Hello,

We make toys in our own plant, with our own tool room, presses and assembly benches. For next season we need a palm-sized robotic T-rex for children of five and up, at 300,000 a year. The child blows or whistles at it, and it roars or sings while its head turns and its mouth moves. A three-way switch selects singing alone, off, or singing in a choir with others. The child can pose the arms. It stands still and needn't walk.

It has to fit a blister of 115 x 60 x 75 mm (length, width, height) and weigh no more than 60 g with its cells. The supply is 4.5 V from cells that any shop sells, and it should draw about 0.22 W while it performs. The head should turn at least 15 degrees to each side and face ahead again, within 5 degrees, when the song ends. The mouth should open at least 15 degrees, three times a second, independently of the head. It will be used indoors, standing on a table.

Children are rough. The head must take a twist of 0.34 N m, the chin a pull of 30 N when the mouth is forced open, and each arm a pull of 70 N. The toy must meet EN 71-1 and ASTM F963, so cells must be out of reach without a tool, and no magnet, if you use any, may come loose.

We are aiming at 3.50 euros ex works, cells included. Whatever we can't make ourselves should be a stock item or a simple bought part. The choice of processes and suppliers is yours.

Regards,
Product management

## Design

**Weak motions, strong hands**

The drives only have to move a light head and a lighter jaw. The structure has to survive 0.34 N m on the head, more than a thousand times what moving it takes. So I keep the two load paths apart: whatever drives a joint must never have to hold it against a child.

**Two coils instead of gears**

A small gearmotor for each motion is the obvious choice. But a twist within the head's range reaches its teeth: 0.34 N m at a pitch radius of 2 mm is 170 N, so it needs a slipping clutch. One motor with cams would be cheaper, but it ties the mouth to the head. I choose a coil and magnets for each motion, acting directly. A child can push either joint through its range without harm, and there are no gears, clutches or motors to pay for. The 3.50 euros settles it.

**Turning the head**

The neck axis leans 53 degrees forward of vertical and passes close to the head's centre of mass. Head and jaw weigh about 9 g, so each millimetre off the axis costs 0.09 N x sin 53° x 1 mm = 0.07 mN m.

A coil of 11 x 3 mm and 130 ohms stands in the body. Two 6 x 3 mm neodymium discs pass over it on an acetal rotor, 7.5 mm from the axis and with 0.5 mm of air. Reversing the current reverses the turn. The drive averages 0.25 mN m on tired cells and 0.32 on new ones. At full swing I estimate 0.15 mN m on tired cells, against 0.12 of centring and friction. That is the tightest point, and needs testing. A 1 x 3 mm steel pin in the coil's core draws the magnets back to the middle.

The rotor runs on a hardened 1.5 mm pin. Two horns on the bearing cap stop the head at 20 degrees each way, in windows of the head's floor. They share the twist at about 5.25 mm from the axis: 0.34 / (2 x 0.00525) = 32 N each. That bends the 2.4 x 1.7 mm horn, 1.3 mm above its root, to about 26 MPa, which acetal bears, since it yields at about 60. The horns' roots are keyed into the body shells, so the twist bypasses rotor and pin.

**A mouth that shuts itself**

The jaw turns on a 1.5 x 22 mm pin. A 5 x 4 mm magnet stands 9.3 mm above it, and a 150 ohm coil in the head pulls it forward to open the mouth. Closing with reversed current would need a second bridge, so a spring does it: 12 turns of 0.15 mm wire, 2 mm across. Wound up 175 degrees, it gives 193,000 x 0.15⁴ / (64 x 2 x 12) x 3.05 = 0.19 N mm. The jaw's weight needs at most about 0.15 in any attitude.

Upright, the weight helps the coil, which averages 0.16 mN m on tired cells. Laid on its back or side, the toy sings with its mouth shut. I accept that, since it is meant to stand on a table.

A pull of 30 N at the chin, about 27 mm ahead of the pin, is 0.81 N m. Two webs on the jaw carry it to ribs in the skull, 10.2 mm above the pin, at about 40 N each.

**4.5 V in the belly**

Three AAA cells would weigh about 35 g. With some 44 g of toy around them that makes 79 g, and the limit is 60. Three LR44 cells weigh 6 g and form a stack of 16.2 mm, which lies along the belly in a step between the legs.

They have about 15 ohms of their own. At 65 mA the rail stands at 4.5 - 0.065 x 15 = 3.5 V, and on tired cells of 1.2 V each at 3.6 - 0.065 x 15 = 2.6 V. A diode against reversed cells would take 0.5 V of that, and with it a fifth of the coils' force, which the neck can hardly spare at full swing, so two MOSFETs do the job.

The door hooks two tabs 1.7 mm over a sill and closes with a captive M2 screw, so the cells can't be reached without a tool.

**Shells that hold everything**

The body splits on the centre plane. The neck unit, battery box and tail are laid into the left half, and the right half traps them. Three screws then close the body, and none of these three units needs a screw of its own to the shells. The price is a seam along the back.

At 300,000 a year injection moulding is right for every plastic piece that isn't bought: a mould of 20,000 euros adds 7 cents to one year's toys. It asks for draft, even walls and few slides. The body has 1.5 mm walls, head and jaw 1.0 mm.

- ABS for shells, head, jaw, feet, claws, eyes, slider, neck frame, magnet thimble, battery box and door: stiff, and easy to glue.
- Acetal for the rotor and bearing cap, which rub.
- TPU for the arms, whose thin fingers should bend. A washer-head screw from inside holds each one. Its 4 mm flange bears on the rim of a 3.2 mm hole: 70 N / 4.5 mm² = 16 MPa.
- PVC for the tail, with a hollow that keeps it light.
- Silicone for the microphone's sleeve, which is pressed in a shut mould instead.

The battery contacts are stamped from 0.2 mm stainless spring strip and plated. The jaw spring is coiled from stainless wire.

**Magnets that stay inside**

The neck magnets are pressed and glued into the rotor, deep in the body. The jaw magnet is nearer to fingers. It is shut in a moulded thimble whose flange drops into a slot of the jaw, so with the head closed it stays in even if the glue fails.

**One board, four pairs of wires**

A two-layer board, 27 mm long and 0.8 mm thick, lies on the battery box. Switch and contacts are soldered straight into it, which saves plugs and a harness. Pairs run to the speaker, microphone and both coils, each with a loop so that it can be soldered on the bench. The jaw coil's fine pair passes the neck about 5.7 mm from the axis, where 20 degrees moves it only 2 mm.

The 20 mm speaker sits in the left thigh, and the 6 mm microphone behind a 2.2 mm port in the chest. Coils, magnets, pins, screws, the door's nut and retaining washer, cells, switch, speaker and microphone are bought.

**Building and opening it**

The board with its switch and slider goes on the battery box. The neck unit is built up from its frame: pins, coil, rotor, cap, head base, jaw, spring, jaw pin, jaw coil, and last the head shell, which is glued. Each arm is screwed to its shell from inside. Speaker, battery box, neck unit and tail go into the left shell, and the right shell, with the microphone in it, closes over them. Feet, cells and door follow. The body opens with screws, but the glued head doesn't, so a failed jaw coil means a new head, with its rotor and bearing cap.

**Check against the brief**

- Size: met, about 103 x 52 x 64 mm.
- Mass: met, estimated at 50 g.
- Supply: 4.5 V met. Power on new cells: about met, 65 mA x 3.5 V = 0.23 W. A loud held note takes 90 mA x 3.1 V = 0.28 W: missed so far. The speech chip must turn such notes down until the toy draws no more than 65 mA, which the design doesn't provide for yet; whether they are then still loud enough is to be tested.
- Head: 20 degrees each way, met by the stops. Reaching that on tired cells is to be tested, as is the return, estimated within 3 degrees.
- Mouth: 20 degrees between its stops, met; whether the coil reaches that on tired cells, with the toy upright, is to be tested. Opening takes 20 / 200 = 0.1 s and closing an estimated 0.07 s, enough for three a second; to be tested.
- Blowing, whistling and choir: provided for, to be tested.
- Switch: met, three places.
- Standing on a table: not shown yet. The soles are about 33 mm long; where the centre of mass falls between toes and heels has to be worked out.
- Posable arms: they turn through 215 degrees before they touch the thigh, on pegs 0.15 mm oversize; how long the pegs keep their grip is to be tested.
- Twist of 0.34 N m: missed so far. The horns hold, but I expect the head base to begin yielding at its glued seam behind the mouth. No margin; to be tested. Before release the base must become thicker along that seam, since a head that breaks open could free the jaw with its magnet; how much thicker has to be worked out, and it adds a little weight. The model still lacks this thicker base.
- Chin, 30 N: yielding is estimated to begin at about 40 N; to be tested.
- Arms, 70 N: 16 MPa at the flange, where the ABS yields at about 40; the screw's grip in TPU is to be tested.
- EN 71-1 and ASTM F963: missed so far, since the jaw magnet is secured only once the head's seam bears the twist. Cells and neck magnets are secured as asked; the full tests are still to be done.
- Stock or simple bought parts: mostly met; the circuit board, the two coils, the knurled neck pin and the waisted door screw are made to order.
- 3.50 euros: not costed; parts, moulding and assembly must be priced before release. Direct coils, button cells, moulded pieces and the single board serve it.

Two weak spots lie outside the targets. The 0.12 Ah cells last at most 0.12 / 0.065 = 1.8 hours of singing, and less in practice at that drain. The 0.6 mm neck gap is open to dust and crumbs.

design.py (build123d, millimetres) builds the pieces and their assembly, and ends with product, the parts list, where each made piece names the folder of its shop programs. Its other words: bodies: what moves as one, the first standing still; joins: how the copies of a body hold; joints: a tree, each at 0 in the pose drawn; holds_by: the pair that keeps a setting, or hand, or load; flexible: thin and springy; stops: copies that meet at the end of a range; springs: their two ends; cables: drawn only; order: each copy with the way it comes from, and how far; show: about six seconds of the product at work; yearly: how many are made in a year; spec: the ratings, loads, sizes and flows of such a product; turn: leaves its place by turning; drives: what moves each axis. Part 1 of 2:

FILE: design.py
"""T-rex: a singing toy whose head and jaw are moved by two coils. The tail points to +x, the left flank to -y."""

import math
from functools import cache

from build123d import *


# ---- Sculpted skins ----
# A skin is lofted over rows of rounded masses. A row: centre u, v, w (w runs along the mould's pull); half length,
# half width, height; turn about the pull; slope along its length; fullness (2 is an ellipse); blend into the rows before.
BODY = [  # u = x, v = z, w = out from the centre plane
    (6.7, 28.7, 0, 21.9, 19, 16, -20, 0, 2.3, 1),  # trunk
    (-4.1, 35, 0, 19.3, 11.8, 11.8, -37, 0, 2, 6.2),  # neck
    (10, 19, 0, 13, 10, 10, 0, 0, 2.5, 3),  # belly
    (27, 28, 0, 11, 9.2, 9.2, 10, 0, 2, 2.4),  # root of the tail
]
LEG = [
    (4.8, 23.5, 12.7, 15.4, 15.2, 9.7, 0, 0, 2, 1.5),  # thigh
    (2.6, 10, 14.5, 4.6, 10.4, 6.9, 0, 0, 2.8, 4.5),  # shin
    (8, 12.7, 18.3, 8, 3.3, 3.2, 28, 0, 2, 3.4),  # hock
]
HEAD = [  # u, v, w = x, y, z; a row off the centre plane stands on both sides
    (-22.6, 0, 50.3, 10.7, 9.8, 12.7, 0, -17, 2.5, 1),  # skull
    (-36.9, 0, 43.9, 15.6, 11.4, 16.4, 0, 2, 2, 5.5),  # snout
    (-23.4, 6.4, 43.5, 9, 6.1, 13.2, 0, 0, 2, 5.3),  # cheeks
    (-30, 4.4, 44, 8, 6.9, 13, 0, 0, 2, 2),  # sides of the muzzle
    (-14.1, 0, 42.6, 13, 9.2, 12.6, 0, -37, 2, 1.6),  # collar
]
FACE = [
    (-24.6, 6.3, 59.3, 3.8, 3.7, 4, 0, 0, 2, 1.5),  # brows
    (-39, 5.3, 55.6, 3.5, 3, 3.3, 0, 0, 2, 0.9),  # nostrils
]
THROAT = [  # hangs from the seam
    (-22.6, 0, 43.5, 10.7, 9.9, 4, 0, 0, 2.5, 1),  # under the skull
    (-23.4, 6.4, 43.5, 9, 6.1, 4.5, 0, 0, 2, 5.3),  # jowls
    HEAD[-1],
]
JAW = [
    (-37.9, 0, 47.1, 11.6, 10.6, 7.9, 0, -15, 2, 1),  # chin
    (-30.6, 8.2, 44.3, 7.6, 2.4, 2.7, 18, -5, 2.4, 4),  # corners
    (-27, 0, 44.3, 8, 10.3, 2.9, 0, 0, 2.8, 2),  # gullet
]
FOOT = [  # the right foot
    (2.6, 15.4, -0.5, 4.6, 6.5, 18, 0, 0, 3, 1),  # ankle
    (-8, 16.3, -0.5, 11.2, 4.7, 8.1, 0, 0, 2.1, 4),  # middle toe
    (-4.3, 21, -0.5, 8, 4.8, 5.7, -11, 0, 2.1, 2.2),  # outer toe
    (-6.5, 9.9, -0.5, 9, 4.5, 5.4, 5, 0, 2.1, 2.2),  # inner toe
    (5.7, 17.2, -0.5, 6.9, 4.3, 6.4, 0, 0, 2.2, 0.8),  # heel
]
CLAWS = [
    (-11.5, 16.2, -0.3, 8.6, 4.6, 7.3, 3, 0, 1.9, 1),  # middle
    (-7.6, 21.4, -0.3, 7.2, 3.7, 4.5, -8, 0, 1.9, 1),  # outer
    (-10, 9.5, -0.3, 7.8, 3.7, 4.4, 7, 0, 1.9, 1),  # inner
]
TOE_ENDS = [(-6.2, 2), (-8.4, 5.5), (-11.2, 11), (-12.2, 15.5), (-9.9, 20), (-6.3, 25), (-3.8, 28)]  # x, y
LIP = [(-54, 56.5), (-52, 54.5), (-47, 49.8), (-42, 47.1), (-37, 45.8), (-32, 45.8), (-28.4, 46.8)]  # x, z
TAIL = [(27.7, 28, 9.1), (32, 28.2, 7.7), (37, 29.5, 6.4), (43, 32.6, 4.9), (47.7, 36.7, 3.4), (51.5, 41.7, 1.7)]  # x, z, radius
ARM = [  # x, z, out from the centre plane, radius, half the spread of the two fingers
    (-11.8, 35.1, 13.3, 1.85, 0), (-11.8, 34.8, 14.5, 1.9, 0), (-11.8, 34, 15.3, 2, 0), (-11.9, 32.7, 15.7, 2.15, 0),
    (-13, 30.8, 15.7, 2.25, 0), (-15.3, 29.3, 15.5, 2.15, 0), (-18.2, 28.6, 15.6, 2, 0.1),
    (-21, 28.2, 15.9, 1.9, 0.6), (-22.9, 27.1, 16.1, 2, 1.2), (-23.8, 25.4, 16.1, 2, 1.5), (-24, 24.3, 16.1, 1.7, 1.4),
]

# ---- General ----
DRAFT, SKIN_DRAFT = 0.7, 1.2  # degrees
BODY_WALL, HEAD_WALL, JAW_WALL, CLAW_WALL, RIB = 1.5, 1.0, 1.0, 1.3, 1.0
PLAY = 0.1  # between mouldings that nest
SCREW_D, PILOT_D, SCREW_HOLE_D, BOSS_D, WELL_D = 1.7, 1.35, 1.9, 3.6, 3.6  # tapping screws
PEG_D = 1.6
LEAD_IN = 0.4  # chamfer on pegs, and at the mouths of holes and pockets
FAR = 80  # reach of a cut that goes right through

# ---- Neck: u points up the nape, s along the axis from the collar's rim into the head ----
NECK_AT, NECK_RISE, NECK_GAP, NECK_SWING = (-14.1, 0, 42.6), 37, 0.6, 20
NECK_BORE = 14.6
CAP_S, CAP_T, CAP_D, CAP_BORE, CAP_TUBE_D = -2.3, 1.8, 16.8, 5.5, 7.3  # top of the bearing cap's disc
FRAME_S, FRAME_T, FRAME_U, FRAME_HALF = -15.9, 1.2, (-7.3, 11.5), 7.3  # top of the frame's plate
TAB_U, TAB_OUT = (5.2, 10.4), 10
NECK_PIN_D, NECK_PIN_L, NECK_PIN_TIP, NECK_PLAY = 1.5, 15, -6.3, 0.1
KNURL = (1.58, 4.6)  # across its ridges, length
ROTOR_D, ROTOR_FLAT, ROTOR_SLEEVE_D, ROTOR_TOP, END_PLAY = 4.8, 2, 3.4, 1.5, 0.3
HUB_L, CHEEK_T, BRIDGE_T = 1.6, 1.5, 1.6  # the head's floor arches over the rotor's end
ROTOR_SCREW, ROTOR_PILOT_D, ROTOR_HOLE = (2, 8, 4.4), 1.6, 2.2  # thread, length, flange
PADDLE_S, GLUE_HOLE_D = (-12.1, -8.5), 2
NECK_COIL, COIL_U = (11, 6, 3), 8.2  # outside, bore, length; its centre
NECK_MAGNET, MAGNET_R, MAGNET_ANGLE, AIR_GAP = (6, 3), 7.5, 28, 0.5
CENTRING_PIN, CENTRING_SINK = (1, 3), 0.25  # soft steel between the poles draws the head back to the middle
PILLAR_R, PILLAR_ANGLE = 6.3, 45
HORN_W, HORN_OUT, HORN_S = 2.4, (4.6, 6.3), 1.3  # the cap's two horns stop the head in windows of its floor
KEY_OUT, KEY_S = 8.2, -0.8  # their roots lie in notches of the shells, so that a child's twist passes the rotor by
WINDOW_OUT, WINDOW_FLAT, DROOP = (3.6, 6.9), 1.4, 0.2  # the windows are longer toward the nape by what the head can sag
WIRE_U, WIRE_NOTCH_W = (-7, -4.4), 2.6  # the jaw coil's leads pass under the axis

# ---- Head and jaw ----
SEAM_Z, CORNER_AT, CORNER_R, THROAT_FRONT = 43, (-27.8, 43.7), 3.2, (-20.4, 35)
EYE_AT, EYE_WAY, EYE_SIZE, EYE_RISE = (-25.8, 8.6, 60.1), (-0.42, 0.84, 0.34), (2.2, 1.6), 0.8
EYE_SINK, EYE_TAPER = 1, 35  # the eye's back is a cone, so that its socket draws off sideways
NOSTRIL_AT, NOSTRIL_WAY, NOSTRIL_SIZE, NOSTRIL_DEPTH = (-40.4, 7.7, 57.2), (-0.4, 0.7, 0.6), (3.2, 1.8), 0.5
PALATE_HOLE, PALATE_HOLE_D = (-45.5, 0, 50.6), 3.2  # the hole under the upper lip cores out the front peg's boss
PALATE_T = 1.3
PALATE_WINDOW = [(-42.3, 0), (-40.4, 5.5), (-35, 8.3), (-28, 9)]  # x, y
HEAD_PEGS = [(-19.3, -9, SEAM_Z), (-19.3, 9, SEAM_Z), (*PALATE_HOLE[:2], PALATE_HOLE[2] + RIB)]
HINGE_AT, JAW_OPEN, JAW_PIN = (-22.4, 45.5), 20, (1.5, 22)  # the cheeks keep the pin in
JAW_END_AT, JAW_END_R = (-27.7, 44.4), 2.35
GULLET_AT, GULLET_HALF = (-30, 42.5), 7  # the jaw's cup is open behind this

# ---- The jaw's drive: x to the rear and z up from the jaw's pin ----
LUG_Y, LUG_R, LUG_TOP, LUG_FRONT, NAPE_RIB_T = (2.4, 4.2), 2.2, 3.4, (-6.9, 0.9), 1  # the head base's two lugs carry the pin and the coil
WEB_Y, WEB_R, WEB_HEEL, WEB_TOP = (4.5, 6.5), 3.9, (5.4, 1.5), 11.7  # the jaw hangs on two webs
WEB_BACK = [(-3.6, 3.3), (-14, 0.3), (-25, -0.3)]  # their upper edge in the mouth
JAW_STOP, STOP_Y = (-3, 10.2), (5.3, 6.7)  # the lower corner of the skull's ribs, which the webs meet
JAW_MAGNET, JAW_MAGNET_Z = (5, 4), 9.3
THIMBLE_D, THIMBLE_FLANGE_D, THIMBLE_FLAT, THIMBLE_T = 7, 8.2, 3.6, 0.9  # the magnet is shut in this cap, as EN 71-1 asks
JAW_COIL, JAW_COIL_AT = (12, 8.6, 3), (-5.1, 8.2)  # outside, bore, length; its centre
GUARD_X, GUARD_Z = (-8.9, -8), 2.5  # a wall in the skull keeps fingers off the coil
SPRING_WIRE, SPRING_D, SPRING_TURNS, SPRING_PITCH, SPRING_LEGS = 0.15, 2, 12, 0.25, (6.4, 5.4)  # it shuts the mouth
SPRING_FREE = 175  # degrees that it is wound up with the mouth shut: 0.19 mN m, against 0.15 of weight in any attitude

# ---- Body ----
ANKLE_Z, FOOT_Z, SEAM_GROOVE = 9.6, 8, 0.35  # the flat under the thigh; the seam between shin and foot
SHIN, SHIN_R = [(-2.8, 8.5), (6.9, 8.5), (6.9, 21.3), (-1.4, 21.3)], 3.8  # x, y
STEP_X, STEP_HALF, STEP_Z, STEP_TOP, STEP_WALL = (-3.8, 20.2), 8.6, 8.4, 21, 1.2  # the step under the belly
SHOULDER_R, SHOULDER_OUT = 2.9, 13.2
ARM_PEG_D, ARM_SEAT_OUT, ARM_SCREW = 3.2, 10, (5, 4)  # a screw from inside holds each arm: its length and its flange
ARM_SWING = (-186, 36)  # by hand, from the top of the thigh round to its front, which the soft arm touches at 29 and then wedges on
FINGER_R, FINGER_L, TOE_R = 1.15, 2.8, 0.6
TAIL_TILT, TAIL_NECK_D, TAIL_FLANGE_D, TAIL_FLAT = 10, 11.6, 14.2, 5  # neck, flange and key
TAIL_CORE_TIP, TAIL_CORE, TAIL_CORE_RISE = (47.6, 35.6), (1.9, 30), 19  # where the hollow ends; its size there and its length
GRILLE_AT, GRILLE_R, GRILLE_D = (1.5, 25.6), 2.4, (2, 1)
SPEAKER_AT, SPEAKER_OUT, SPEAKER = (3.5, 24.6), 16, (20, 3.6)
MIC_PORT_AT, MIC_PORT_D = (9, 24.2), 2.2  # y, z
MIC_AT, MIC, SLEEVE_D, SLEEVE_L, SLEEVE_HOLE_D = (-8.2, 10.9, 24.5), (6, 2.7), 8, 3.8, 4  # front of the sleeve
SLOT_AT, SLOT_TILT, SLOT, SWITCH_TRAVEL = (-11.3, 0, 19.3), 34, (3.6, 9), 2
KNOB_D, KNOB_OUT = 3.2, 2.1
SLIDER, SLIDER_DEPTH, PRONG = (5.2, 10.4, 1.1), 2.4, (2.2, 1.1, 2)  # the plate behind the slot and its fork
FORK_GRIP, SLIDER_LIP = 0.08, 0.7
BODY_SCREWS = [(10, 42.3), (19.8, 33.5), (-5.4, 16.55)]  # x, z; driven from the right
WELL_LIP_R = 0.45  # no knife edge where a screw's well runs out of the flank
BODY_PEGS = [(22.2, 26), (-12.9, 27.2)]
FOOT_SCREW, FOOT_PEG = (2.5, 17), (4.6, 11.2)  # x, y
POST_X, POST_Y = (-2.9, 6.4), (8.7, 15)  # the square inner side of the ankle
CLAW_PEGS, TONGUE_Z = [(-7.6, 16.2), (-3.6, 16.2)], (0.3, 1.4)

# ---- Supply and board ----
CELL, CELL_Z, CELLS = (11.6, 5.4), 15.8, 3  # IEC LR44
POCKET_X, POCKET_R, BOX_X, BOX_Z = (-0.3, 16.7), 6, (-2.3, 18.7), 9.6  # a cell that is pushed home can't overbend a contact
REST_X, REST_OUT = 17.9, 4.6
LEDGE_X, LEDGE_Z, LEDGE_OUT = (0, 6), (11.2, 12.4), 8.6
DOOR_SCREW_X, DOOR_SEAT_Z, NUT_Z, LOBE_R = 21, 10, 13.8, 3.2
DOOR_SCREW = (6, 2.2, 1.45)  # captive M2: length, length of the thread, waist
SILL_X, SILL_T, DOOR_TAB_Y, DOOR_TAB_T, DOOR_TAB_L = -0.2, 1.05, (4.5, 7.2), 1.4, 1.8  # the door's two tabs hook over a sill of the shells, with room ahead for the gate's stub
DOOR_RIB_Y, DOOR_RIB_Z = (4.6, 5.8), 11.6
NUT = (4, 1.6)  # ISO 4032 M2: across flats, height
RETAINER = (4.4, 1.6, 0.5)  # outside, bore, thickness: it lies in the screw's waist
CONTACT_T, CONTACT_Z, CONTACT_LEG_Y, CONTACT_LEG_W = 0.2, 9.7, 3, 1.2
TONGUE_ROOT, TONGUE_L, TONGUE_W, TONGUE_GAP, TONGUE_R = 1.7, 4.7, 3.2, 1.3, 0.8  # its length runs to the crest, which meets the middle of the cell
TONGUE_TIP, CREST_ANGLE = 0.7, 15
RELIEF_R = 0.5  # the slot's ends are rounded, since the bar under them twists as part of the spring
BOARD_X, BOARD_Y, BOARD_NOSE, BOARD_Z, BOARD_T = (-7, 20), (11, 13.3), (-3, 6.4), 24, 0.8  # it reaches into each thigh, on the left behind the speaker
BOARD_STEP_X, BOARD_SCREW, BOARD_PEG = 8, (14.2, 5.2), (0.4, -5.4)
SWITCH, SWITCH_X, SWITCH_LEVER, SWITCH_PINS = (3.4, 9, 3.5), -4.4, (2.1, 1.5, 1.5), (-3, -1, 1, 3)
WIRE_PADS = {"neck coil": (5, -9.4), "speaker": (17.6, -8.6), "microphone": (2.5, 9.4), "jaw coil": (13.5, 9.4)}  # the middle of each pair
PAD_PITCH, PAD_HOLE_D, PIN_HOLE_D, LEG_HOLE_D = 2, 0.7, 0.8, 1.4

tan = lambda degrees: math.tan(math.radians(degrees))
way = lambda degrees: Vector(math.cos(math.radians(degrees)), 0, math.sin(math.radians(degrees)))  # in the centre plane, up from +x
xz = lambda point: (point.X, point.Z)
NECK = Plane(NECK_AT, x_dir=way(90 - NECK_RISE), z_dir=way(180 - NECK_RISE))
RUMP = Plane((TAIL[0][0], 0, TAIL[0][1]), x_dir=way(90 - TAIL_TILT), z_dir=way(-TAIL_TILT))
CHEST = Plane(SLOT_AT, x_dir=way(90 + SLOT_TILT), z_dir=way(180 + SLOT_TILT))
on = lambda plane, x, y, z: plane.from_local_coords((x, y, z))
X, Y, Z = Vector(1, 0, 0), Vector(0, 1, 0), Vector(0, 0, 1)
HINGE = Vector(HINGE_AT[0], 0, HINGE_AT[1])
PIN = Plane(HINGE)
by_pin = lambda x, z: xz(on(PIN, x, 0, z))
in_section = lambda u, s: xz(on(NECK, u, 0, s))
COIL = Plane(on(PIN, JAW_COIL_AT[0], 0, JAW_COIL_AT[1]), x_dir=way(90 + JAW_OPEN / 2), z_dir=way(JAW_OPEN / 2))  # in line with the magnet at half stroke
STACK_X = sum(POCKET_X) / 2 - CELLS * CELL[1] / 2


# ---- Tools for sculpting ----
def depth(point, masses, up):
    """How far a point lies outside the blended masses. Under its widest line each mass runs on to the parting, with draft."""
    total = FAR
    for u0, v0, w0, a, b, c, turn, slope, n, blend in masses:
        cos, sin, du, dv = math.cos(math.radians(turn)), math.sin(math.radians(turn)), point[0] - u0, point[1] - v0
        along, across = du * cos + dv * sin, dv * cos - du * sin
        high = up * (point[2] - w0 - tan(slope) * along)
        u, v, w = abs(along) / a + 1e-9, abs(across) / b, max(high, 0) / c
        r, rise = (u**n + v**n + w**n) ** (1 / n), w ** (n - 1) / c
        steep = math.hypot(math.copysign(u ** (n - 1), along) / a - up * tan(slope) * rise, v ** (n - 1) / b, rise)
        own = (r - 1) * r ** (n - 1) / steep + tan(SKIN_DRAFT) * min(high, 0)
        total = min(total, own) - max(blend - abs(total - own), 0) ** 3 / (6 * blend**2)
    return total


def paired(masses):
    """Each row that lies off the centre plane, followed by its mirror image."""
    return [(u, side * v, w, a, b, c, side * turn, *rest) for u, v, w, a, b, c, turn, *rest in masses for side in ((1, -1) if v else (1,))]


def skin(masses, centre, size, wall=0, arches=48):
    """One smooth solid, lofted through arches that stand on a flat base through centre; size gives its rough half sizes, with a negative height if it hangs. With wall: the room inside."""
    def point(along, over):
        ray = (size[0] * math.cos(along), size[1] * math.sin(along) * math.cos(over), size[2] * math.sin(along) * math.sin(over))
        inside, outside = 0, 3
        for _ in range(20):
            k = (inside + outside) / 2
            spot = [c + k * r for c, r in zip(centre, ray)]
            inside, outside = (k, outside) if depth(spot, masses, math.copysign(1, size[2])) < -wall else (inside, k)
        return spot

    sections = [[Vector(point(math.pi * (i + 0.5) / arches, math.pi * j / arches)) for j in range(arches + 1)] for i in range(arches)]
    for end in (sections[0], sections[-1]):  # the two smallest arches are flat
        flat = Plane(end[0], z_dir=(end[arches // 2] - end[0]).cross(end[-1] - end[0]))
        end[:] = [spot.project_to_plane(flat) for spot in end]
    return Solid.make_loft([Wire([Edge.make_spline(points, parameters=list(range(arches + 1))), Edge.make_line(points[-1], points[0])]) for points in sections])


def post(start, end, d, draft=DRAFT):
    """A round post or hole, d across at its start, that widens toward its end."""
    start, axis = Vector(start), Vector(end) - Vector(start)
    plane = Plane(start, z_dir=axis)
    return Solid.make_cone(d / 2, d / 2 + axis.length * tan(draft), axis.length, plane) if draft else Solid.make_cylinder(d / 2, axis.length, plane)


def peg(tip, root, d, draft=DRAFT):
    """A post with a lead-in at its tip."""
    return post(tip, root, d, draft) & post(tip, root, d - 2 * LEAD_IN * tan(30), 30)


def socket(floor, mouth, d, draft=DRAFT):
    """A blind hole with a lead-in at its mouth."""
    out = (Vector(mouth) - Vector(floor)).normalized()
    return post(floor, Vector(mouth) + out * PLAY, d, draft) + post(Vector(mouth) - out * LEAD_IN, Vector(mouth) + out * PLAY, d, 40)


def block(plane, xs, ys, zs, draft=DRAFT):
    """A rib or pocket over xs and ys of a plane, true at zs[0], that widens toward zs[1]."""
    grown = lambda z, g: Wire.make_polygon([on(plane, x, y, z) for x, y in ((xs[0] - g, ys[0] - g), (xs[1] + g, ys[0] - g), (xs[1] + g, ys[1] + g), (xs[0] - g, ys[1] + g))])
    return Solid.make_loft([grown(zs[0], 0), grown(zs[1], abs(zs[1] - zs[0]) * tan(draft))], ruled=True)


def across(*runs, half=FAR / 2):
    """A side view drawn right across the product. Each run is a list of (x, z): two points give a line, three an arc, more a curve; lines join the runs."""
    edges, runs = [], [[Vector(x, -half, z) for x, z in run] for run in runs]
    for run, following in zip(runs, runs[1:] + runs[:1]):
        if len(run) > 1:
            edges.append(Edge.make_line(*run) if len(run) == 2 else Edge.make_three_point_arc(*run) if len(run) == 3 else Edge.make_spline(run))
        if (run[-1] - following[0]).length > 1e-6:
            edges.append(Edge.make_line(run[-1], following[0]))
    return Solid.extrude(Face(Wire(edges)), (0, 2 * half, 0))


def arc(centre, r, start, end):
    return [(centre[0] + r * way(a).X, centre[1] + r * way(a).Z) for a in (start, (start + end) / 2, end)]


def flank(plane):
    """The plane through a plane's origin whose x is the same, whose y is its normal (out of the chest, up the neck), and whose z runs out to the left flank."""
    return Plane(plane.origin, x_dir=plane.x_dir, z_dir=(0, -1, 0))


# ---- Body shells ----
def body_form(wall=0):
    """The left flank, squared off at the neck, the tail and the ankles. With wall: the room inside, which reaches past the centre plane."""
    with BuildPart() as form:
        add(Plane.XZ * skin(BODY + LEG, (5, 26, -2), (24, 22, 24), wall, arches=56 if wall else 88))
        split(bisect_by=Plane.XZ.offset(-1 if wall else 0))
        for plane, inset in ((NECK, NECK_GAP + wall), (RUMP, PLAY + wall)):
            split(bisect_by=Plane(on(plane, 0, 0, -inset), z_dir=plane.z_dir + Vector(0, -tan(DRAFT), 0)), keep=Keep.BOTTOM)
        split(bisect_by=Plane((0, 0, ANKLE_Z + wall), z_dir=(0, tan(DRAFT) * bool(wall), 1)))
    return form.part


body_room = cache(body_form)


def step_form(wall=0, bottom=STEP_Z, top=STEP_TOP):
    """The step under the belly, with a lobe for the door's screw. With wall: what lies that far inside it."""
    x0, x1, half, lean = STEP_X[0] + wall, STEP_X[1] - wall, STEP_HALF - wall, STEP_HALF * tan(DRAFT)
    with BuildPart() as form:
        with BuildSketch(Plane.XY.offset(bottom)):
            Polygon((x0, 0), (x0 + lean, -half), (x1 - lean, -half), (x1, 0), (x1 - lean, half), (x0 + lean, half), align=None)
            with Locations((DOOR_SCREW_X - 2, 0)):
                SlotCenterToCenter(4, 2 * (LOBE_R + PLAY + STEP_WALL - wall))
        extrude(amount=top - bottom)
    return form.part


def slider_rail(side):
    """A rail over (1) or under (-1) the slider's plate, with a lip behind it."""
    edge = SLIDER[0] / 2
    return block(flank(CHEST), sorted((side * (edge - SLIDER_LIP), side * (edge + PLAY + RIB))), (-SLIDER_DEPTH - SLIDER[2] - PLAY - RIB, 0), (0, 24))


def shell_fittings():
    """What both body shells carry inside."""
    side = flank(NECK)
    us, ss = (TAB_U[0] - PLAY, TAB_U[1] + PLAY), (FRAME_S - FRAME_T - PLAY, FRAME_S + PLAY)
    pocket = block(side, (us[0] - RIB, us[1] + RIB), (ss[0] - RIB, ss[1] + RIB), (FRAME_HALF + PLAY, 20))
    pocket -= [block(side, us, ss, (TAB_OUT + 1, FRAME_HALF - 1)), block(side, us, ss, (FRAME_HALF + PLAY + LEAD_IN + 0.2, FRAME_HALF), 35)]
    x, y = FOOT_SCREW
    foot_boss = block(Plane.XZ, (x - BOSS_D / 2, x + BOSS_D / 2), (ANKLE_Z, FOOT_Z + 6.4), (y - BOSS_D / 2, 24))
    mouth, under = STEP_HALF - STEP_WALL + PLAY, LEDGE_Z[1] + PLAY
    keeper = block(Plane.XZ, (x - RIB / 2, x + RIB / 2), (ANKLE_Z, under + 1.4), (mouth, y))  # holds the battery box down by its ledge
    keeper -= [block(Plane.XZ, (x - 2, x + 2), (ANKLE_Z - 1, under), (out, 0), draft) for out, draft in ((LEDGE_OUT + 0.3, DRAFT), (mouth + LEAD_IN, 40))]
    pegs = [post((x, 0, z), (x, -20, z), PEG_D + 2 * RIB) for x, z in BODY_PEGS]
    return [pocket, foot_boss, keeper, slider_rail(-1), nut_shelf(), *pegs]


def switch_cuts():
    """The slot in the chest, and the channel in which the slider runs, with its lead-in."""
    side, (high, long, thick) = flank(CHEST), SLIDER
    channel = (-high / 2 - PLAY, high / 2 + PLAY), (-SLIDER_DEPTH - thick - PLAY, PLAY - SLIDER_DEPTH)
    return [block(side, (-SLOT[0] / 2, SLOT[0] / 2), (-SLIDER_DEPTH, 3), (SLOT[1] / 2, -1)),
            block(side, *channel, (long / 2 + SWITCH_TRAVEL + PLAY, -1)), block(side, *channel, (LEAD_IN + 0.2, -PLAY), 35)]


def key_notch(more=0, top=0):
    return block(flank(NECK), (-HORN_W / 2 - PLAY - more, HORN_W / 2 + PLAY + more), (CAP_S - 0.2, top), (KEY_OUT + 2 * PLAY + more, 6), 3 if more else DRAFT)


def nut_shelf():
    """It traps the nut of the door's screw."""
    under = NUT_Z + NUT[1] + PLAY
    return block(Plane.XZ, (DOOR_SCREW_X + 1.3, DOOR_SCREW_X + LOBE_R + 0.7), (under, under + STEP_WALL), (0, STEP_HALF))


def box_rests():
    """A shelf under the battery box's rear corner, and one over its nut."""
    x = STEP_X[1] - STEP_WALL
    return [block(Plane.XZ, (REST_X, x + 0.5), (BOX_Z + PLAY, LEDGE_Z[0] - PLAY), (REST_OUT, STEP_HALF - 0.5)), nut_shelf() & step_form(STEP_WALL / 2)]


def foot_holes():
    return [socket((x, -y, FOOT_Z + deep), (x, -y, FOOT_Z), d, 0) for (x, y), d, deep in ((FOOT_SCREW, PILOT_D, 5.4), (FOOT_PEG, PEG_D + PLAY, 1.8))]


def shin():
    """The left shin, from the thigh down to the groove of the ankle's seam."""
    with BuildPart() as form:
        with BuildSketch(Plane.XY.offset(FOOT_Z)) as outline:
            Polygon(*((x, -y) for x, y in SHIN[::-1]), align=None)
            fillet(outline.vertices().group_by(Axis.Y)[0], SHIN_R)
        extrude(amount=ANKLE_Z - FOOT_Z + 0.2, taper=-SKIN_DRAFT)
        chamfer(form.faces().sort_by(Axis.Z)[0].edges(), SEAM_GROOVE)
    return form.part


def keyed_round(d, flat, zs):
    """A round on the tail's axis with a flat on top."""
    return post(on(RUMP, 0, 0, zs[0]), on(RUMP, 0, 0, zs[1]), d, 0) - block(RUMP, (flat, FAR), (-FAR, FAR), (-FAR, FAR), 0)


def arm_seat(more=0):
    """Room for the flange of the arm's screw."""
    x, z = ARM[0][:2]
    return post((x, -ARM_SEAT_OUT - more, z), (x, -5, z), ARM_SCREW[1] + 0.3 + more)


@cache
def shell_blank():
    """The left half with all that both halves share."""
    x, z = ARM[0][:2]
    with BuildPart() as shoulder:
        add(post((x, -SHOULDER_OUT, z), (x, -5, z), 2 * SHOULDER_R, 2))
        fillet(shoulder.edges().sort_by(Axis.Y)[0], 0.7)
    with BuildPart() as shell:
        add(body_form())
        add(step_form() & block(Plane.XZ, (-FAR, FAR), (STEP_Z, FAR), (0, 20), -DRAFT))
        add([shoulder.part, shin()])
        add(body_room(BODY_WALL) - shell_fittings(), mode=Mode.SUBTRACT)
        add(step_form(STEP_WALL, bottom=0), mode=Mode.SUBTRACT)
        add(block(Plane.XZ, (STEP_X[0] + 0.5, SILL_X - PLAY), (STEP_Z, STEP_Z + SILL_T), (0, STEP_HALF - 0.5)))  # sill for the door's tabs
        add(box_rests())
        add(post(on(NECK, 0, 0, 0), on(NECK, 0, 0, CAP_S - 0.2), NECK_BORE, 0), mode=Mode.SUBTRACT)
        add(key_notch(), mode=Mode.SUBTRACT)
        add(keyed_round(TAIL_NECK_D + 2 * PLAY, TAIL_FLAT + PLAY, (-BODY_WALL - 0.5, 1)), mode=Mode.SUBTRACT)
        add(post((x, -SHOULDER_OUT - 1, z), (x, -5, z), ARM_PEG_D, 0), mode=Mode.SUBTRACT)
        add(arm_seat(), mode=Mode.SUBTRACT)
    return shell.part


def make_left_shell():
    (x, z), (d, _) = SPEAKER_AT, SPEAKER
    seat = post((x, 2 - SPEAKER_OUT, z), (x, -24, z), d + 2 * PLAY + 2 * RIB)
    seat -= [post((x, -SPEAKER_OUT, z), (x, -10, z), d + 2 * PLAY), post((x, -25, z), (x, -10, z), d - 2)]
    with BuildPart() as shell:
        add(shell_blank())
        add(body_room(BODY_WALL / 2) & seat.fuse(slider_rail(1), *(post((x, 0, z), (x, -24, z), BOSS_D) for x, z in BODY_SCREWS)))
        add(switch_cuts(), mode=Mode.SUBTRACT)
        add([socket((x, -5.4, z), (x, 0, z), PILOT_D - 0.05) for x, z in BODY_SCREWS], mode=Mode.SUBTRACT)
        add([peg((x, 2.5, z), (x, -1, z), PEG_D - PLAY) for x, z in BODY_PEGS])
        with BuildSketch(Plane.XZ.offset(SPEAKER_OUT)):
            with Locations(GRILLE_AT):
                Circle(GRILLE_D[0] / 2)
                with PolarLocations(GRILLE_R, 6):
                    Circle(GRILLE_D[1] / 2)
        extrude(amount=10, mode=Mode.SUBTRACT)
        add(foot_holes(), mode=Mode.SUBTRACT)
    return shell.part


def screw_wells(more=0):
    return [post((x, BODY_WALL - more, z), (x, 26, z), WELL_D + 2 * more) for x, z in BODY_SCREWS]


def mic_port():
    return post((-FAR, *MIC_PORT_AT), (MIC_AT[0], *MIC_PORT_AT), MIC_PORT_D, 0)


def make_right_shell():
    x, y, z = MIC_AT
    saddle = block(Plane.XZ, (x + 1.2, x + 2.8), (BODY_SCREWS[2][1], z + SLEEVE_D / 2 + RIB), (y - 2, 24))
    saddle -= [post((x, -y, z), (x + SLEEVE_L, -y, z), SLEEVE_D - 0.2, 0), block(Plane.XZ, (x, x + SLEEVE_L), (z - SLEEVE_D / 2 + 0.15, z + SLEEVE_D / 2 - 0.15), (y, 0))]
    with BuildPart() as shell:
        add(shell_blank())
        add(body_room(BODY_WALL / 2) & saddle.fuse(*(post((x, 0, z), (x, -24, z), WELL_D + 1.8) for x, z in BODY_SCREWS)))
        add([*switch_cuts(), *foot_holes()], mode=Mode.SUBTRACT)
        mirror(about=Plane.XZ, mode=Mode.REPLACE)
        add(screw_wells(), mode=Mode.SUBTRACT)
        fillet(shell.edges(Select.NEW).filter_by(GeomType.BSPLINE), WELL_LIP_R)
        add([post((x, -1, z), (x, 2, z), SCREW_HOLE_D, 0) for x, z in BODY_SCREWS], mode=Mode.SUBTRACT)
        add([socket((x, 3, z), (x, 0, z), PEG_D) for x, z in BODY_PEGS], mode=Mode.SUBTRACT)
        add(mic_port(), mode=Mode.SUBTRACT)
    return shell.part


# ---- Tail, arms and feet ----
def spine(rows, steps):
    """Rows at even steps, on smooth curves through the given ones."""
    curves = [Edge.make_spline([(k, row[i]) for k, row in enumerate(rows)], parameters=list(range(len(rows)))) for i in range(len(rows[0]))]
    return [tuple(curve.geom_adaptor().Value(k * (len(rows) - 1) / steps).Y() for curve in curves) for k in range(steps + 1)]


def tail_core():
    """The hollow in the tail."""
    (x, z), d, long = TAIL_CORE_TIP, *TAIL_CORE
    return post((x, 0, z), Vector(x, 0, z) - way(TAIL_CORE_RISE) * long, d, 5.5)


def make_tail():
    rows = spine(TAIL, 20)
    rises = [math.degrees(math.atan2(b[1] - a[1], b[0] - a[0])) for a, b in zip(rows, [*rows[2:], rows[-1]])]
    rises = [-TAIL_TILT, *(min(rise, -TAIL_TILT + 4 * k) for k, rise in enumerate(rises, 1))]
    x, z, r = rows[-1]
    with BuildPart() as tail:
        sections = [Plane((x, 0, z), x_dir=(0, 1, 0), z_dir=way(rise)) * Wire.make_circle(r) for (x, z, r), rise in zip(rows, rises)]
        tip = Plane((x, 0, z), x_dir=(0, 1, 0), z_dir=way(rises[-1]))
        dome = [tip.offset(r * (way(a).Z - way(15).Z)) * Wire.make_circle(r * way(a).X / way(15).X) for a in (35, 55, 75, 86)]
        add(Solid.make_loft(sections + dome))
        add(post(on(RUMP, 0, 0, 0.5), on(RUMP, 0, 0, -BODY_WALL - 1.7), TAIL_FLANGE_D, 0))
        for side in (1, -1):  # the groove that takes the shells' rim opens toward each flank
            groove = block(Plane(RUMP.origin, x_dir=RUMP.x_dir, z_dir=(0, side, 0)), (-FAR, FAR), sorted((-side * (BODY_WALL + 2 * PLAY), side * 0.02)), (0, 12))
            add(groove - keyed_round(TAIL_NECK_D, TAIL_FLAT, (-5, 5)), mode=Mode.SUBTRACT)
        rim = -BODY_WALL - 2 * PLAY
        add(post(on(RUMP, 0, 0, rim - LEAD_IN), on(RUMP, 0, 0, rim + 0.2), TAIL_FLANGE_D + 1, 0)
            - post(on(RUMP, 0, 0, rim - LEAD_IN - 0.1), on(RUMP, 0, 0, rim + 0.3), TAIL_FLANGE_D + 0.2, -45), mode=Mode.SUBTRACT)  # lead-in on the flange
        add(tail_core(), mode=Mode.SUBTRACT)
    return tail.part


def arm_section(plane, r, spread):
    """A round that parts into two fingers."""
    turns = [2 * math.pi * k / 32 for k in range(32)]
    reach = [spread * (math.hypot(math.cos(t), 0.1) - 0.05) + math.sqrt(r**2 - (spread * math.sin(t)) ** 2) for t in turns]
    return Wire([Edge.make_spline([on(plane, k * math.cos(t), k * math.sin(t), 0) for t, k in zip(turns, reach)], periodic=True, parameters=list(range(33)))])


def arm_pilot(side=-1):
    """The hole for the arm's screw."""
    (x, z), start = ARM[0][:2], ARM_SEAT_OUT - PLAY
    return post((x, side * (start + ARM_SCREW[0] + 0.5), z), (x, side * (start - 1), z), PILOT_D - 0.15, 0)


@cache
def make_left_arm():
    x, z = ARM[0][:2]
    rows = spine(ARM, 40)
    centres = [Vector(row[0], -row[2], row[1]) for row in rows]
    planes = [Plane(centres[0], x_dir=(0, 0, -1), z_dir=(0, -1, 0))]
    for before, centre, after in zip(centres, centres[1:], [*centres[2:], centres[-1]]):
        head = (after - before).normalized()
        outside = Vector(1, 0, 0) if centre.Z > ARM[2][1] else Vector(-head.Z, 0, head.X)  # the outer side of the elbow
        planes.append(Plane(centre, x_dir=outside.cross(head), z_dir=head))
    hand, (_, _, _, knuckle, spread) = planes[-1], ARM[-1]
    with BuildPart() as arm:
        sections = [arm_section(plane, *row[3:]) for plane, row in zip(planes, rows)]
        add(Solid.make_loft([*sections, arm_section(hand.offset(0.25), knuckle - 0.2, spread - 0.1)]))
        for side in (1, -1):
            with BuildSketch(Plane(on(hand, side * spread, 0, 0), x_dir=hand.x_dir, z_dir=-hand.y_dir)):
                Ellipse(FINGER_R, FINGER_L)
                Rectangle(FINGER_R, FINGER_L, align=Align.MIN, mode=Mode.INTERSECT)
            revolve(axis=Axis(on(hand, side * spread, 0, 0), hand.z_dir))
        add(peg((x, PLAY - ARM_SEAT_OUT, z), (x, -SHOULDER_OUT - 0.2, z), ARM_PEG_D + 0.15, 0))  # tight, so that the arm stays as it is set
        add(arm_pilot(), mode=Mode.SUBTRACT)
    return arm.part


def make_right_arm():
    with BuildPart() as arm:
        add(make_left_arm())
        mirror(about=Plane.XZ, mode=Mode.REPLACE)
    return arm.part


def toe_line(back, lean):
    """All that lies ahead of the toes' ends, moved back; its face leans back by lean."""
    def outline(z):
        points = [Vector(x + back + z * tan(lean), y, z) for x, y in TOE_ENDS]
        corners = [points[-1], Vector(-FAR, points[-1].Y, z), Vector(-FAR, points[0].Y, z), points[0]]
        return Wire([Edge.make_spline(points), *(Edge.make_line(a, b) for a, b in zip(corners, corners[1:]))])

    return Solid.make_loft([outline(-3), outline(ANKLE_Z + 4)], ruled=True)


def foot_room(wall):
    softer = [(*row, blend + wall) for *row, blend in FOOT]  # the core has no creases between the toes
    return (skin(softer, (-1, 15.5, -4), (13, 10, 9), wall + PLAY) - toe_line(wall, 1)).split(Plane.XY.offset(FOOT_Z - wall), Keep.BOTTOM)


def tongue_notch():
    x, y = CLAW_PEGS[0]
    return block(Plane.XY, (x - 6, x - 1), (y - 2.3, y + 2.3), (TONGUE_Z[1], -1))


@cache
def make_right_foot():
    with BuildPart() as foot:
        add(skin(FOOT, (1.5, 15.5, -1), (13, 10, 9), arches=64))
        add(toe_line(0, 1), mode=Mode.SUBTRACT)
        fillet(foot.faces().sort_by(Axis.X)[0].edges().sort_by(Axis.Z)[-1], TOE_R)
        with BuildSketch(Plane.XY.offset(-0.5)):
            with Locations((POST_X[0], POST_Y[0])):
                RectangleRounded(POST_X[1] - POST_X[0], POST_Y[1] - POST_Y[0], 0.5, align=Align.MIN)
        extrude(amount=FOOT_Z + 1, taper=DRAFT)
        add(block(Plane.XY, (-FAR, FAR), (-FAR, FAR), (0, FOOT_Z), 0), mode=Mode.INTERSECT)
        add(foot_room(BODY_WALL) - [post((x, y, TONGUE_Z[1]), (x, y, FOOT_Z), PEG_D + 1.2) for x, y in CLAW_PEGS], mode=Mode.SUBTRACT)
        add(tongue_notch(), mode=Mode.SUBTRACT)
        add([peg((x, y, TONGUE_Z[0]), (x, y, TONGUE_Z[1] + 1), PEG_D - PLAY, 0) for x, y in CLAW_PEGS])
        add(peg((*FOOT_PEG, FOOT_Z + 1.5), (*FOOT_PEG, FOOT_Z - 0.5), PEG_D, 0))
        add(post((*FOOT_SCREW, FOOT_Z - 2), (*FOOT_SCREW, FOOT_Z + 1), SCREW_HOLE_D, 0), mode=Mode.SUBTRACT)
    return foot.part


def make_left_foot():
    with BuildPart() as foot:
        add(make_right_foot())
        mirror(about=Plane.XZ, mode=Mode.REPLACE)
    return foot.part


def claws_form(wall=0):
    claws = [skin([row], (row[0], row[1], -1), row[3:6], wall, arches=16) for row in CLAWS]
    return claws[0].fuse(*claws[1:]) & toe_line(-0.05 - wall, -1)


@cache
def make_right_claws():
    (x0, y), (x1, _) = CLAW_PEGS
    with BuildPart() as claws:
        add(claws_form())
        split(bisect_by=Plane.XY)
        with BuildSketch(Plane.XY.offset(TONGUE_Z[0])):
            with Locations(((x0 - 3.2 + x1) / 2, y)):
                SlotCenterToCenter(x1 - x0 + 3.2, 4.4)
            with Locations(*CLAW_PEGS):
                Circle(PEG_D / 2, mode=Mode.SUBTRACT)
        extrude(amount=TONGUE_Z[1] - TONGUE_Z[0])
        add(claws_form(CLAW_WALL), mode=Mode.SUBTRACT)
    return claws.part


def make_left_claws():
    with BuildPart() as claws:
        add(make_right_claws())
        mirror(about=Plane.XZ, mode=Mode.REPLACE)
    return claws.part


# ---- Head ----
def head_form(masses, wall=0):
    return skin(paired(masses), (-29, 0, SEAM_Z - 2), (22, 13, 20), wall, arches=48 if wall else 96)


def throat_form(wall=0):
    return skin(paired(THROAT), (-19, 0, SEAM_Z + 4), (13, 12, -12), wall)


def lip_line(up=0):
    """The upper lip from the snout to the seam behind the mouth's corner; up moves it into the head."""
    lip = [(x + up * 0.5 * (k < 3), z + up) for k, (x, z) in enumerate(LIP[:-1])]
    corner = arc(CORNER_AT, CORNER_R + up, 100, 0)
    return [lip + corner[:1], corner]


def above_lip(up=0, seam=SEAM_Z, floor=0):
    """All that lies above the lip and the seam, and ahead of the collar's rim."""
    runs = lip_line(up)
    rim = (seam - on(NECK, 0, 0, floor).Z) / NECK.x_dir.Z
    return across(*runs, [(runs[1][-1][0], seam), xz(on(NECK, rim, 0, floor))], [xz(on(NECK, 40, 0, floor)), (LIP[0][0], FAR)])


def under_seam(back=0, floor=0, top=SEAM_Z):
    """All that lies under the seam, between the mouth and the collar's rim."""
    x = CORNER_AT[0] + CORNER_R + back
    rim = (top - on(NECK, 0, 0, floor).Z) / NECK.x_dir.Z
    return across([(x, top), (x, SEAM_Z - 1)], [(THROAT_FRONT[0] + back, THROAT_FRONT[1]), xz(on(NECK, -10.5, 0, floor))], [xz(on(NECK, rim, 0, floor))])


def eye_plane(side):
    return Plane((EYE_AT[0], side * EYE_AT[1], EYE_AT[2]), x_dir=Vector(EYE_WAY[1], -side * EYE_WAY[0], 0), z_dir=(EYE_WAY[0], side * EYE_WAY[1], EYE_WAY[2]))


def almond(plane, long, high):
    """The outline of an eye: two lids that meet in its corners."""
    lids = [[on(plane, side * x * long, side * y * high, 0) for x, y in ((-1, 0), (-0.5, 4 / 3), (0.5, 4 / 3), (1, 0))] for side in (1, -1)]
    return Wire([Edge.make_bezier(*lid) for lid in lids])


def eye_cone(plane, more, top, deep=EYE_SINK):
    sections = [(z, more + z * tan(EYE_TAPER)) for z in (-deep, top)]
    return Solid.make_loft([almond(plane.offset(z), EYE_SIZE[0] + grown, EYE_SIZE[1] + grown) for z, grown in sections], ruled=True)


def coil_room(front, back):
    """The jaw coil with room for glue, lengthened at each end."""
    return post(on(COIL, 0, 0, -JAW_COIL[2] / 2 - front), on(COIL, 0, 0, JAW_COIL[2] / 2 + back), JAW_COIL[0] + 0.06, 0)


def head_fittings():
    """The sockets for the base's pegs, the guard ahead of the jaw coil, and two ribs that hold the coil down and stop the jaw."""
    top = SEAM_Z + 22
    sockets = [post(Vector(at) + (0, 0, PLAY), (*at[:2], top), PEG_D + 1.8) for at in HEAD_PEGS]
    sockets += [block(Plane.XY, (u - 1.5, u + 1.5), sorted((y, 2 * y)), (w + PLAY, top)) for u, y, w in HEAD_PEGS[:2]]  # tied to the cheeks
    guard = block(PIN, GUARD_X, (-STOP_Y[1], STOP_Y[1]), (GUARD_Z, 20), 0.5)
    ribs = [block(PIN, (sum(GUARD_X) / 2, JAW_STOP[0]), sorted(side * y for y in STOP_Y), (JAW_STOP[1], 20)) - coil_room(4, PLAY) for side in (1, -1)]
    return [*sockets, guard, *ribs]


def make_head_shell():
    with BuildPart() as head:
        add(head_form(HEAD + FACE))
        add(above_lip(), mode=Mode.INTERSECT)
        add(head_form(HEAD, HEAD_WALL) - head_fittings(), mode=Mode.SUBTRACT)
        add([socket(Vector(at) + Z * 3.2, Vector(at) + Z * PLAY, PEG_D) for at in HEAD_PEGS], mode=Mode.SUBTRACT)
        for side in (1, -1):
            add(eye_cone(eye_plane(side), 0.04, 2), mode=Mode.SUBTRACT)
            at, out = (Vector(x, side * y, z) for x, y, z in (NOSTRIL_AT, NOSTRIL_WAY))
            dimple = Plane(at + out.normalized() * (NOSTRIL_SIZE[1] - NOSTRIL_DEPTH), x_dir=out.cross(Z), z_dir=out.cross(Z).cross(out))
            with BuildSketch(dimple):
                Ellipse(*NOSTRIL_SIZE)
                Rectangle(FAR, FAR, align=(Align.CENTER, Align.MAX), mode=Mode.INTERSECT)
            revolve(axis=Axis(dimple.origin, dimple.x_dir), mode=Mode.SUBTRACT)
    return head.part


def make_eye():
    with BuildPart() as eye:
        add(eye_cone(Plane.XY, 0, 0, EYE_SINK - 0.4))
        add(Solid.make_loft([almond(Plane.XY.offset(EYE_RISE * way(a).Z), *(half * way(a).X for half in EYE_SIZE)) for a in (0, 25, 50, 70, 85)]))
    return eye.part


def palate_window():
    """The opening in the roof of the mouth and in the throat, and the room behind them."""
    edge = [Vector(x, -y, SEAM_Z - 12) for x, y in PALATE_WINDOW[:0:-1]] + [Vector(x, y, SEAM_Z - 12) for x, y in PALATE_WINDOW]
    back, (_, half) = CORNER_AT[0] + CORNER_R + RIB, PALATE_WINDOW[-1]
    corners = [edge[-1], *(Vector(x, y, SEAM_Z - 12) for x, y in ((back, half), (back, 20), (0, 20), (0, -20), (back, -20), (back, -half))), edge[0]]
    return Solid.extrude(Face(Wire([Edge.make_spline(edge), *(Edge.make_line(a, b) for a, b in zip(corners, corners[1:]))])), (0, 0, 25))


def lug_front():
    """The front of the lugs: it follows the throat's opening out of its wall, and leans forward under the coil."""
    front = CORNER_AT[0] + CORNER_R + PLAY
    lean = (THROAT_FRONT[0] + PLAY - front) / (SEAM_Z - 1 - THROAT_FRONT[1])
    return [by_pin(*LUG_FRONT), (front, SEAM_Z - 1), (front + 2.4 * lean, SEAM_Z - 1 - 2.4)]


def hinge_lugs():
    """Two lugs, the chute between them that leads the coil's wires to the neck, and a rib from each to the nape."""
    nose, knee, foot = lug_front()
    side = across(arc(HINGE_AT, LUG_R, 35, 75), [by_pin(-3, LUG_TOP), by_pin(LUG_FRONT[0], LUG_TOP)], [nose, knee], [foot],
                  [in_section(-7.4, 2.4)], [in_section(-7.4, 0.5), in_section(-3.8, 0.5)])
    rib = across([by_pin(0, 0), by_pin(1, 1.7)], [in_section(2, 6), in_section(6.8, RIB)], [in_section(6.8, 0.5), in_section(-4.5, 0.5)])
    cradle_x, cradle_z = LUG_FRONT[0] + 2.2, LUG_TOP - 0.6
    chute = across([by_pin(cradle_x, cradle_z), by_pin(LUG_FRONT[0], cradle_z)], [nose, knee], [foot, (foot[0] + 1.2, foot[1])],
                   [(knee[0] + 0.9, knee[1] + 0.6), by_pin(cradle_x + 0.05, LUG_FRONT[1] - 0.7)], half=sum(LUG_Y) / 2)
    wall = lambda ys, side: block(PIN, (-FAR, FAR), sorted(side * y for y in ys), (LUG_TOP, -15), 0.5)
    walls = [outline & wall(ys, k) for outline, ys in ((side, LUG_Y), (rib, (LUG_Y[0], LUG_Y[0] + NAPE_RIB_T))) for k in (1, -1)]
    return chute.fuse(*walls) - coil_room(0.03, 3)


BRIDGE_S, BRIDGE_U = ROTOR_TOP + BRIDGE_T, -ROTOR_SCREW[2] / 2 - PLAY  # its top, and its end toward the throat


def hub():
    """Two cheeks and a bridge that take the rotor's flats and its screw, and stiffen the floor."""
    top = ROTOR_FLAT + RIB
    under = ((-7, 0.5), (-4.1, -HUB_L), (top + 0.7, -HUB_L), (top + 0.7 + (HUB_L + 0.5) * 1.4, 0.5))
    over = ((top + 2.6, 0.5), (top, BRIDGE_S), (BRIDGE_U, BRIDGE_S), (WIRE_U[0], 0.5))
    return [across(*([in_section(*corner)] for corner in outline), half=half) for outline, half in ((under, ROTOR_FLAT + CHEEK_T), (over, LUG_Y[0] + NAPE_RIB_T / 2))]


def hub_slot():
    """The room for the rotor's end; toward the throat it runs on as the way for the jaw coil's wires."""
    outline = ((WIRE_U[0], -3), (ROTOR_FLAT + 0.05, -3), (ROTOR_FLAT + 0.02, ROTOR_TOP), (BRIDGE_U, ROTOR_TOP), (BRIDGE_U, BRIDGE_S + PLAY), (WIRE_U[0], RIB + PLAY))
    return across(*([in_section(*corner)] for corner in outline)) & block(Plane.XY, (-FAR, FAR), (-ROTOR_FLAT, ROTOR_FLAT), (in_section(ROTOR_FLAT, ROTOR_TOP)[1] + PLAY, 30), 0.5)


def bridge_hole(more=0, ss=(ROTOR_TOP - PLAY, BRIDGE_S + PLAY)):
    """Square, so that the mould's halves can meet in it."""
    half = ROTOR_HOLE / 2 + more
    return block(NECK, (-half, half), (-half, half), ss, 0)


def stop_windows(more=0, ss=(-0.5, RIB + 0.1)):
    """The windows in the head's floor; their ends lie flat against the horns at full swing."""
    (inner, outer), edge = WINDOW_OUT, lambda y: HORN_W / 2 / way(NECK_SWING).X + y * tan(NECK_SWING) + more
    half = [(edge(inner), inner - more), (edge(outer - 1), outer - 1 + more), (WINDOW_FLAT, outer + more)]
    outline = [(u + DROOP, y) for u, y in half] + [(-u, y) for u, y in half[::-1]]
    return [Solid.extrude(Face(Wire.make_polygon([on(NECK, u, side * y, ss[0]) for u, y in outline])), NECK.z_dir * (ss[1] - ss[0])) for side in (1, -1)]


def palate_well(more=0):
    return post(Vector(PALATE_HOLE) + (0, 0, more), Vector(PALATE_HOLE) - (0, 0, 5), PALATE_HOLE_D + 2 * more)


def make_head_base():
    plug = head_form(HEAD, HEAD_WALL + PLAY) & above_lip(seam=SEAM_Z - 0.3)  # fills the shell's rim
    posts = [post(Vector(at) + (0, 0, PLAY), (*at[:2], 30), PEG_D + 1.4) for at in HEAD_PEGS[:2]]
    ahead = block(NECK, (-FAR, FAR), (-FAR, FAR), (RIB, FAR), 0)
    with BuildPart() as base:
        add(plug - above_lip(PALATE_T, SEAM_Z - 1, RIB))
        add(palate_well(RIB) & plug)
        add(palate_window() & block(Plane.XY, (-FAR, HINGE_AT[0]), (-FAR, FAR), (SEAM_Z - 0.5, FAR), 0), mode=Mode.SUBTRACT)
        add((throat_form() & under_seam()) - ((throat_form(HEAD_WALL + 0.3) & (palate_window() & ahead)) - posts))
        add(hinge_lugs())
        add([peg(Vector(at) + Z * 2.6, Vector(at) - Z * 0.5, PEG_D - PLAY) for at in HEAD_PEGS])
        add(hub())
        add([hub_slot(), bridge_hole(), *stop_windows()], mode=Mode.SUBTRACT)
        add(post(HINGE - Y * 6, HINGE + Y * 6, JAW_PIN[0] + PLAY, 0), mode=Mode.SUBTRACT)
        add(palate_well(), mode=Mode.SUBTRACT)
    return base.part

def jaw_form(wall=0):
    return skin(paired(JAW[::2] if wall else JAW), (-35, 0, 53), (14, 11, -13), wall)


def under_lip(down=PLAY):
    """All that lies under the jaw's rim and ahead of its round ends."""
    end = arc(JAW_END_AT, JAW_END_R - down, 108, -48)
    return across([(x, z - down) for x, z in LIP[:-1]] + end[:1], end, [(end[-1][0], 30), (LIP[0][0], 30)])


# The magnet lies in a thimble, whose flange drops into a slot of the yoke between the webs; the yoke's back shuts it
THIMBLE_X = (-JAW_MAGNET[1] / 2 - THIMBLE_T, JAW_MAGNET[1] / 2 + PLAY)
FLANGE_X = THIMBLE_X[1] - THIMBLE_T
YOKE_X, YOKE_R, YOKE_TOP = (FLANGE_X - RIB, THIMBLE_X[1] + 1.2), THIMBLE_FLANGE_D / 2 + RIB, JAW_MAGNET_Z + 0.9


def web_underside(up=0):
    """From the floor of the cup round the pin to the heel."""
    return [[by_pin(-5.6, up - WEB_R)], arc(HINGE_AT, WEB_R - up, -90, -30), [by_pin(WEB_HEEL[0] - up, WEB_HEEL[1])]]


def webs():
    """Each web runs out as a rib in the cup, and rises behind the coil to a face that meets the skull's rib when the mouth is open."""
    shut = lambda z: xz(HINGE + Vector(JAW_STOP[0] + 0.02, 0, z).rotate(Axis.Y, JAW_OPEN))
    back = [by_pin(*point) for point in WEB_BACK]
    upright = across(*web_underside(), [by_pin(WEB_HEEL[0] - 0.2, 5), by_pin(YOKE_X[1] + 0.3, YOKE_TOP - 0.2)], [by_pin(2.1, WEB_TOP - 0.2), shut(JAW_STOP[1] + 1.4)],
                     [shut(JAW_STOP[1] - 0.6)], [by_pin(-0.3, 6), by_pin(-1.4, 4.2), back[0]], [by_pin(-5.6, 0)])
    rib = across(back, [by_pin(WEB_BACK[-1][0], -9), by_pin(-5, -9)], [by_pin(-4, 1 - WEB_R)]) & jaw_form(JAW_WALL / 2)
    thin = WEB_TOP * tan(DRAFT)
    return [upright.fuse(rib) & block(PIN, (-FAR, FAR), sorted((side * (WEB_Y[0] + thin), side * (WEB_Y[1] - thin))), (WEB_TOP + 0.2, -10)) for side in (1, -1)]


def trough(r, xs, top):
    """A U about the magnet's axis."""
    with BuildPart() as form:
        with BuildSketch(Plane.YZ.offset(HINGE_AT[0] + xs[0])):
            with Locations((0, HINGE_AT[1] + JAW_MAGNET_Z)):
                Circle(r)
                Rectangle(2 * r, r, align=(Align.CENTER, Align.MIN))
        extrude(amount=xs[1] - xs[0])
        split(bisect_by=PIN.offset(top), keep=Keep.BOTTOM)
    return form.part


def under_yoke(more=0):
    """The shallow flutes that the mould's post under the yoke leaves in the webs."""
    top, low = JAW_MAGNET_Z - 2, -WEB_R - 1
    x0, x1, lean = YOKE_X[0] - PLAY, YOKE_X[1] + PLAY, (top - low) * tan(3.5)
    half = WEB_Y[0] + top * tan(DRAFT) + 0.02 + more
    side = across([by_pin(x0, top), by_pin(x0 - lean, low)], [by_pin(x1 + lean, low), by_pin(x1, top)])
    return (side & block(PIN, (-FAR, FAR), (-half, half), (top, low))) - trough(YOKE_R - more, (-5, 10), WEB_TOP)


def web_holes():
    return post(HINGE - Y * (WEB_Y[1] + 0.5), HINGE + Y * (WEB_Y[1] + 0.5), JAW_PIN[0] + 2 * PLAY, 0)


def make_jaw():
    with BuildPart() as jaw:
        add(jaw_form())
        add(under_lip(), mode=Mode.INTERSECT)
        add(jaw_form(JAW_WALL), mode=Mode.SUBTRACT)
        add(block(Plane.XY, (GULLET_AT[0], 0), (-GULLET_HALF, GULLET_HALF), (GULLET_AT[1], FAR)), mode=Mode.SUBTRACT)
        add(webs())
        add(trough(YOKE_R, (-5, 10), YOKE_TOP) & block(PIN, YOKE_X, (-FAR, FAR), (YOKE_TOP, 0)))
        add(under_yoke(), mode=Mode.SUBTRACT)
        add(trough(THIMBLE_D / 2 + 0.03, (-2, FLANGE_X), WEB_TOP), mode=Mode.SUBTRACT)
        add(trough(THIMBLE_FLANGE_D / 2 + 0.05, (FLANGE_X - 0.05, THIMBLE_X[1] + 0.05), WEB_TOP), mode=Mode.SUBTRACT)
        add(web_holes(), mode=Mode.SUBTRACT)
    return jaw.part


def make_thimble():
    """Its mouth stands on z = 0."""
    long = THIMBLE_X[1] - THIMBLE_X[0]
    with BuildPart() as thimble:
        add(post((0, 0, long), (0, 0, 0), THIMBLE_D - PLAY))
        Cylinder(THIMBLE_FLANGE_D / 2, THIMBLE_T, align=(Align.CENTER, Align.CENTER, Align.MIN))
        split(bisect_by=Plane.YZ.offset(THIMBLE_FLAT), keep=Keep.BOTTOM)  # for the gate
        add(socket((0, 0, long - THIMBLE_T), (0, 0, 0), JAW_MAGNET[0] + 0.05, 0.5), mode=Mode.SUBTRACT)
    return thimble.part


def spring_leg(rest):
    """The heading, in degrees, of a leg that leaves the back of the spring's coil and touches a point, upward."""
    to, reach = Vector(rest[0], 0, rest[1]) - HINGE, SPRING_D / 2 + SPRING_WIRE / 2
    return math.degrees(math.atan2(to.Z, to.X)) + (math.degrees(math.asin(reach / to.length)) if to.Z > 0 else 180 - math.degrees(math.asin(reach / to.length)))


# The fixed leg lies on the end of the bridge, and the other on the front of the yoke
SPRING_IN = spring_leg(in_section(BRIDGE_U, BRIDGE_S))
SPRING_OUT = spring_leg(by_pin(YOKE_X[0] - 0.06, SPRING_LEGS[1]))
SPRING_WIND = 360 * SPRING_TURNS + SPRING_OUT - SPRING_IN
SPRING_L = SPRING_PITCH * SPRING_WIND / 360
SPRING_TIPS = [way(heading - 90) * SPRING_D / 2 + way(heading) * leg - Y * side * SPRING_L / 2
               for heading, leg, side in ((SPRING_IN, -SPRING_LEGS[0], -1), (SPRING_OUT, SPRING_LEGS[1], 1))]


def make_jaw_spring():
    """About the jaw's pin, as it lies with the mouth shut."""
    coil = Plane(Y * SPRING_L / 2, x_dir=way(SPRING_IN - 90), z_dir=-Y) * Edge.make_helix(SPRING_PITCH, SPRING_L, SPRING_D / 2)
    with BuildPart() as spring:
        with BuildSketch(Plane(coil @ 0, z_dir=coil % 0)):
            Circle(SPRING_WIRE / 2)
        sweep(path=coil, is_frenet=True)
        for end, tip in zip((coil @ 0, coil @ 1), SPRING_TIPS):
            add(post(tip, end + (end - tip).normalized() * 0.05, SPRING_WIRE - 0.005, 0))
    return spring.part


# ---- Neck unit, in the neck's own frame ----
PILLARS = [(-PILLAR_R * way(PILLAR_ANGLE).X, side * PILLAR_R * way(PILLAR_ANGLE).Z) for side in (1, -1)]
MAGNETS = [(MAGNET_R * way(MAGNET_ANGLE).X, side * MAGNET_R * way(MAGNET_ANGLE).Z) for side in (1, -1)]
MAGNET_S = FRAME_S + NECK_COIL[2] + AIR_GAP
SPIGOT_L = 2
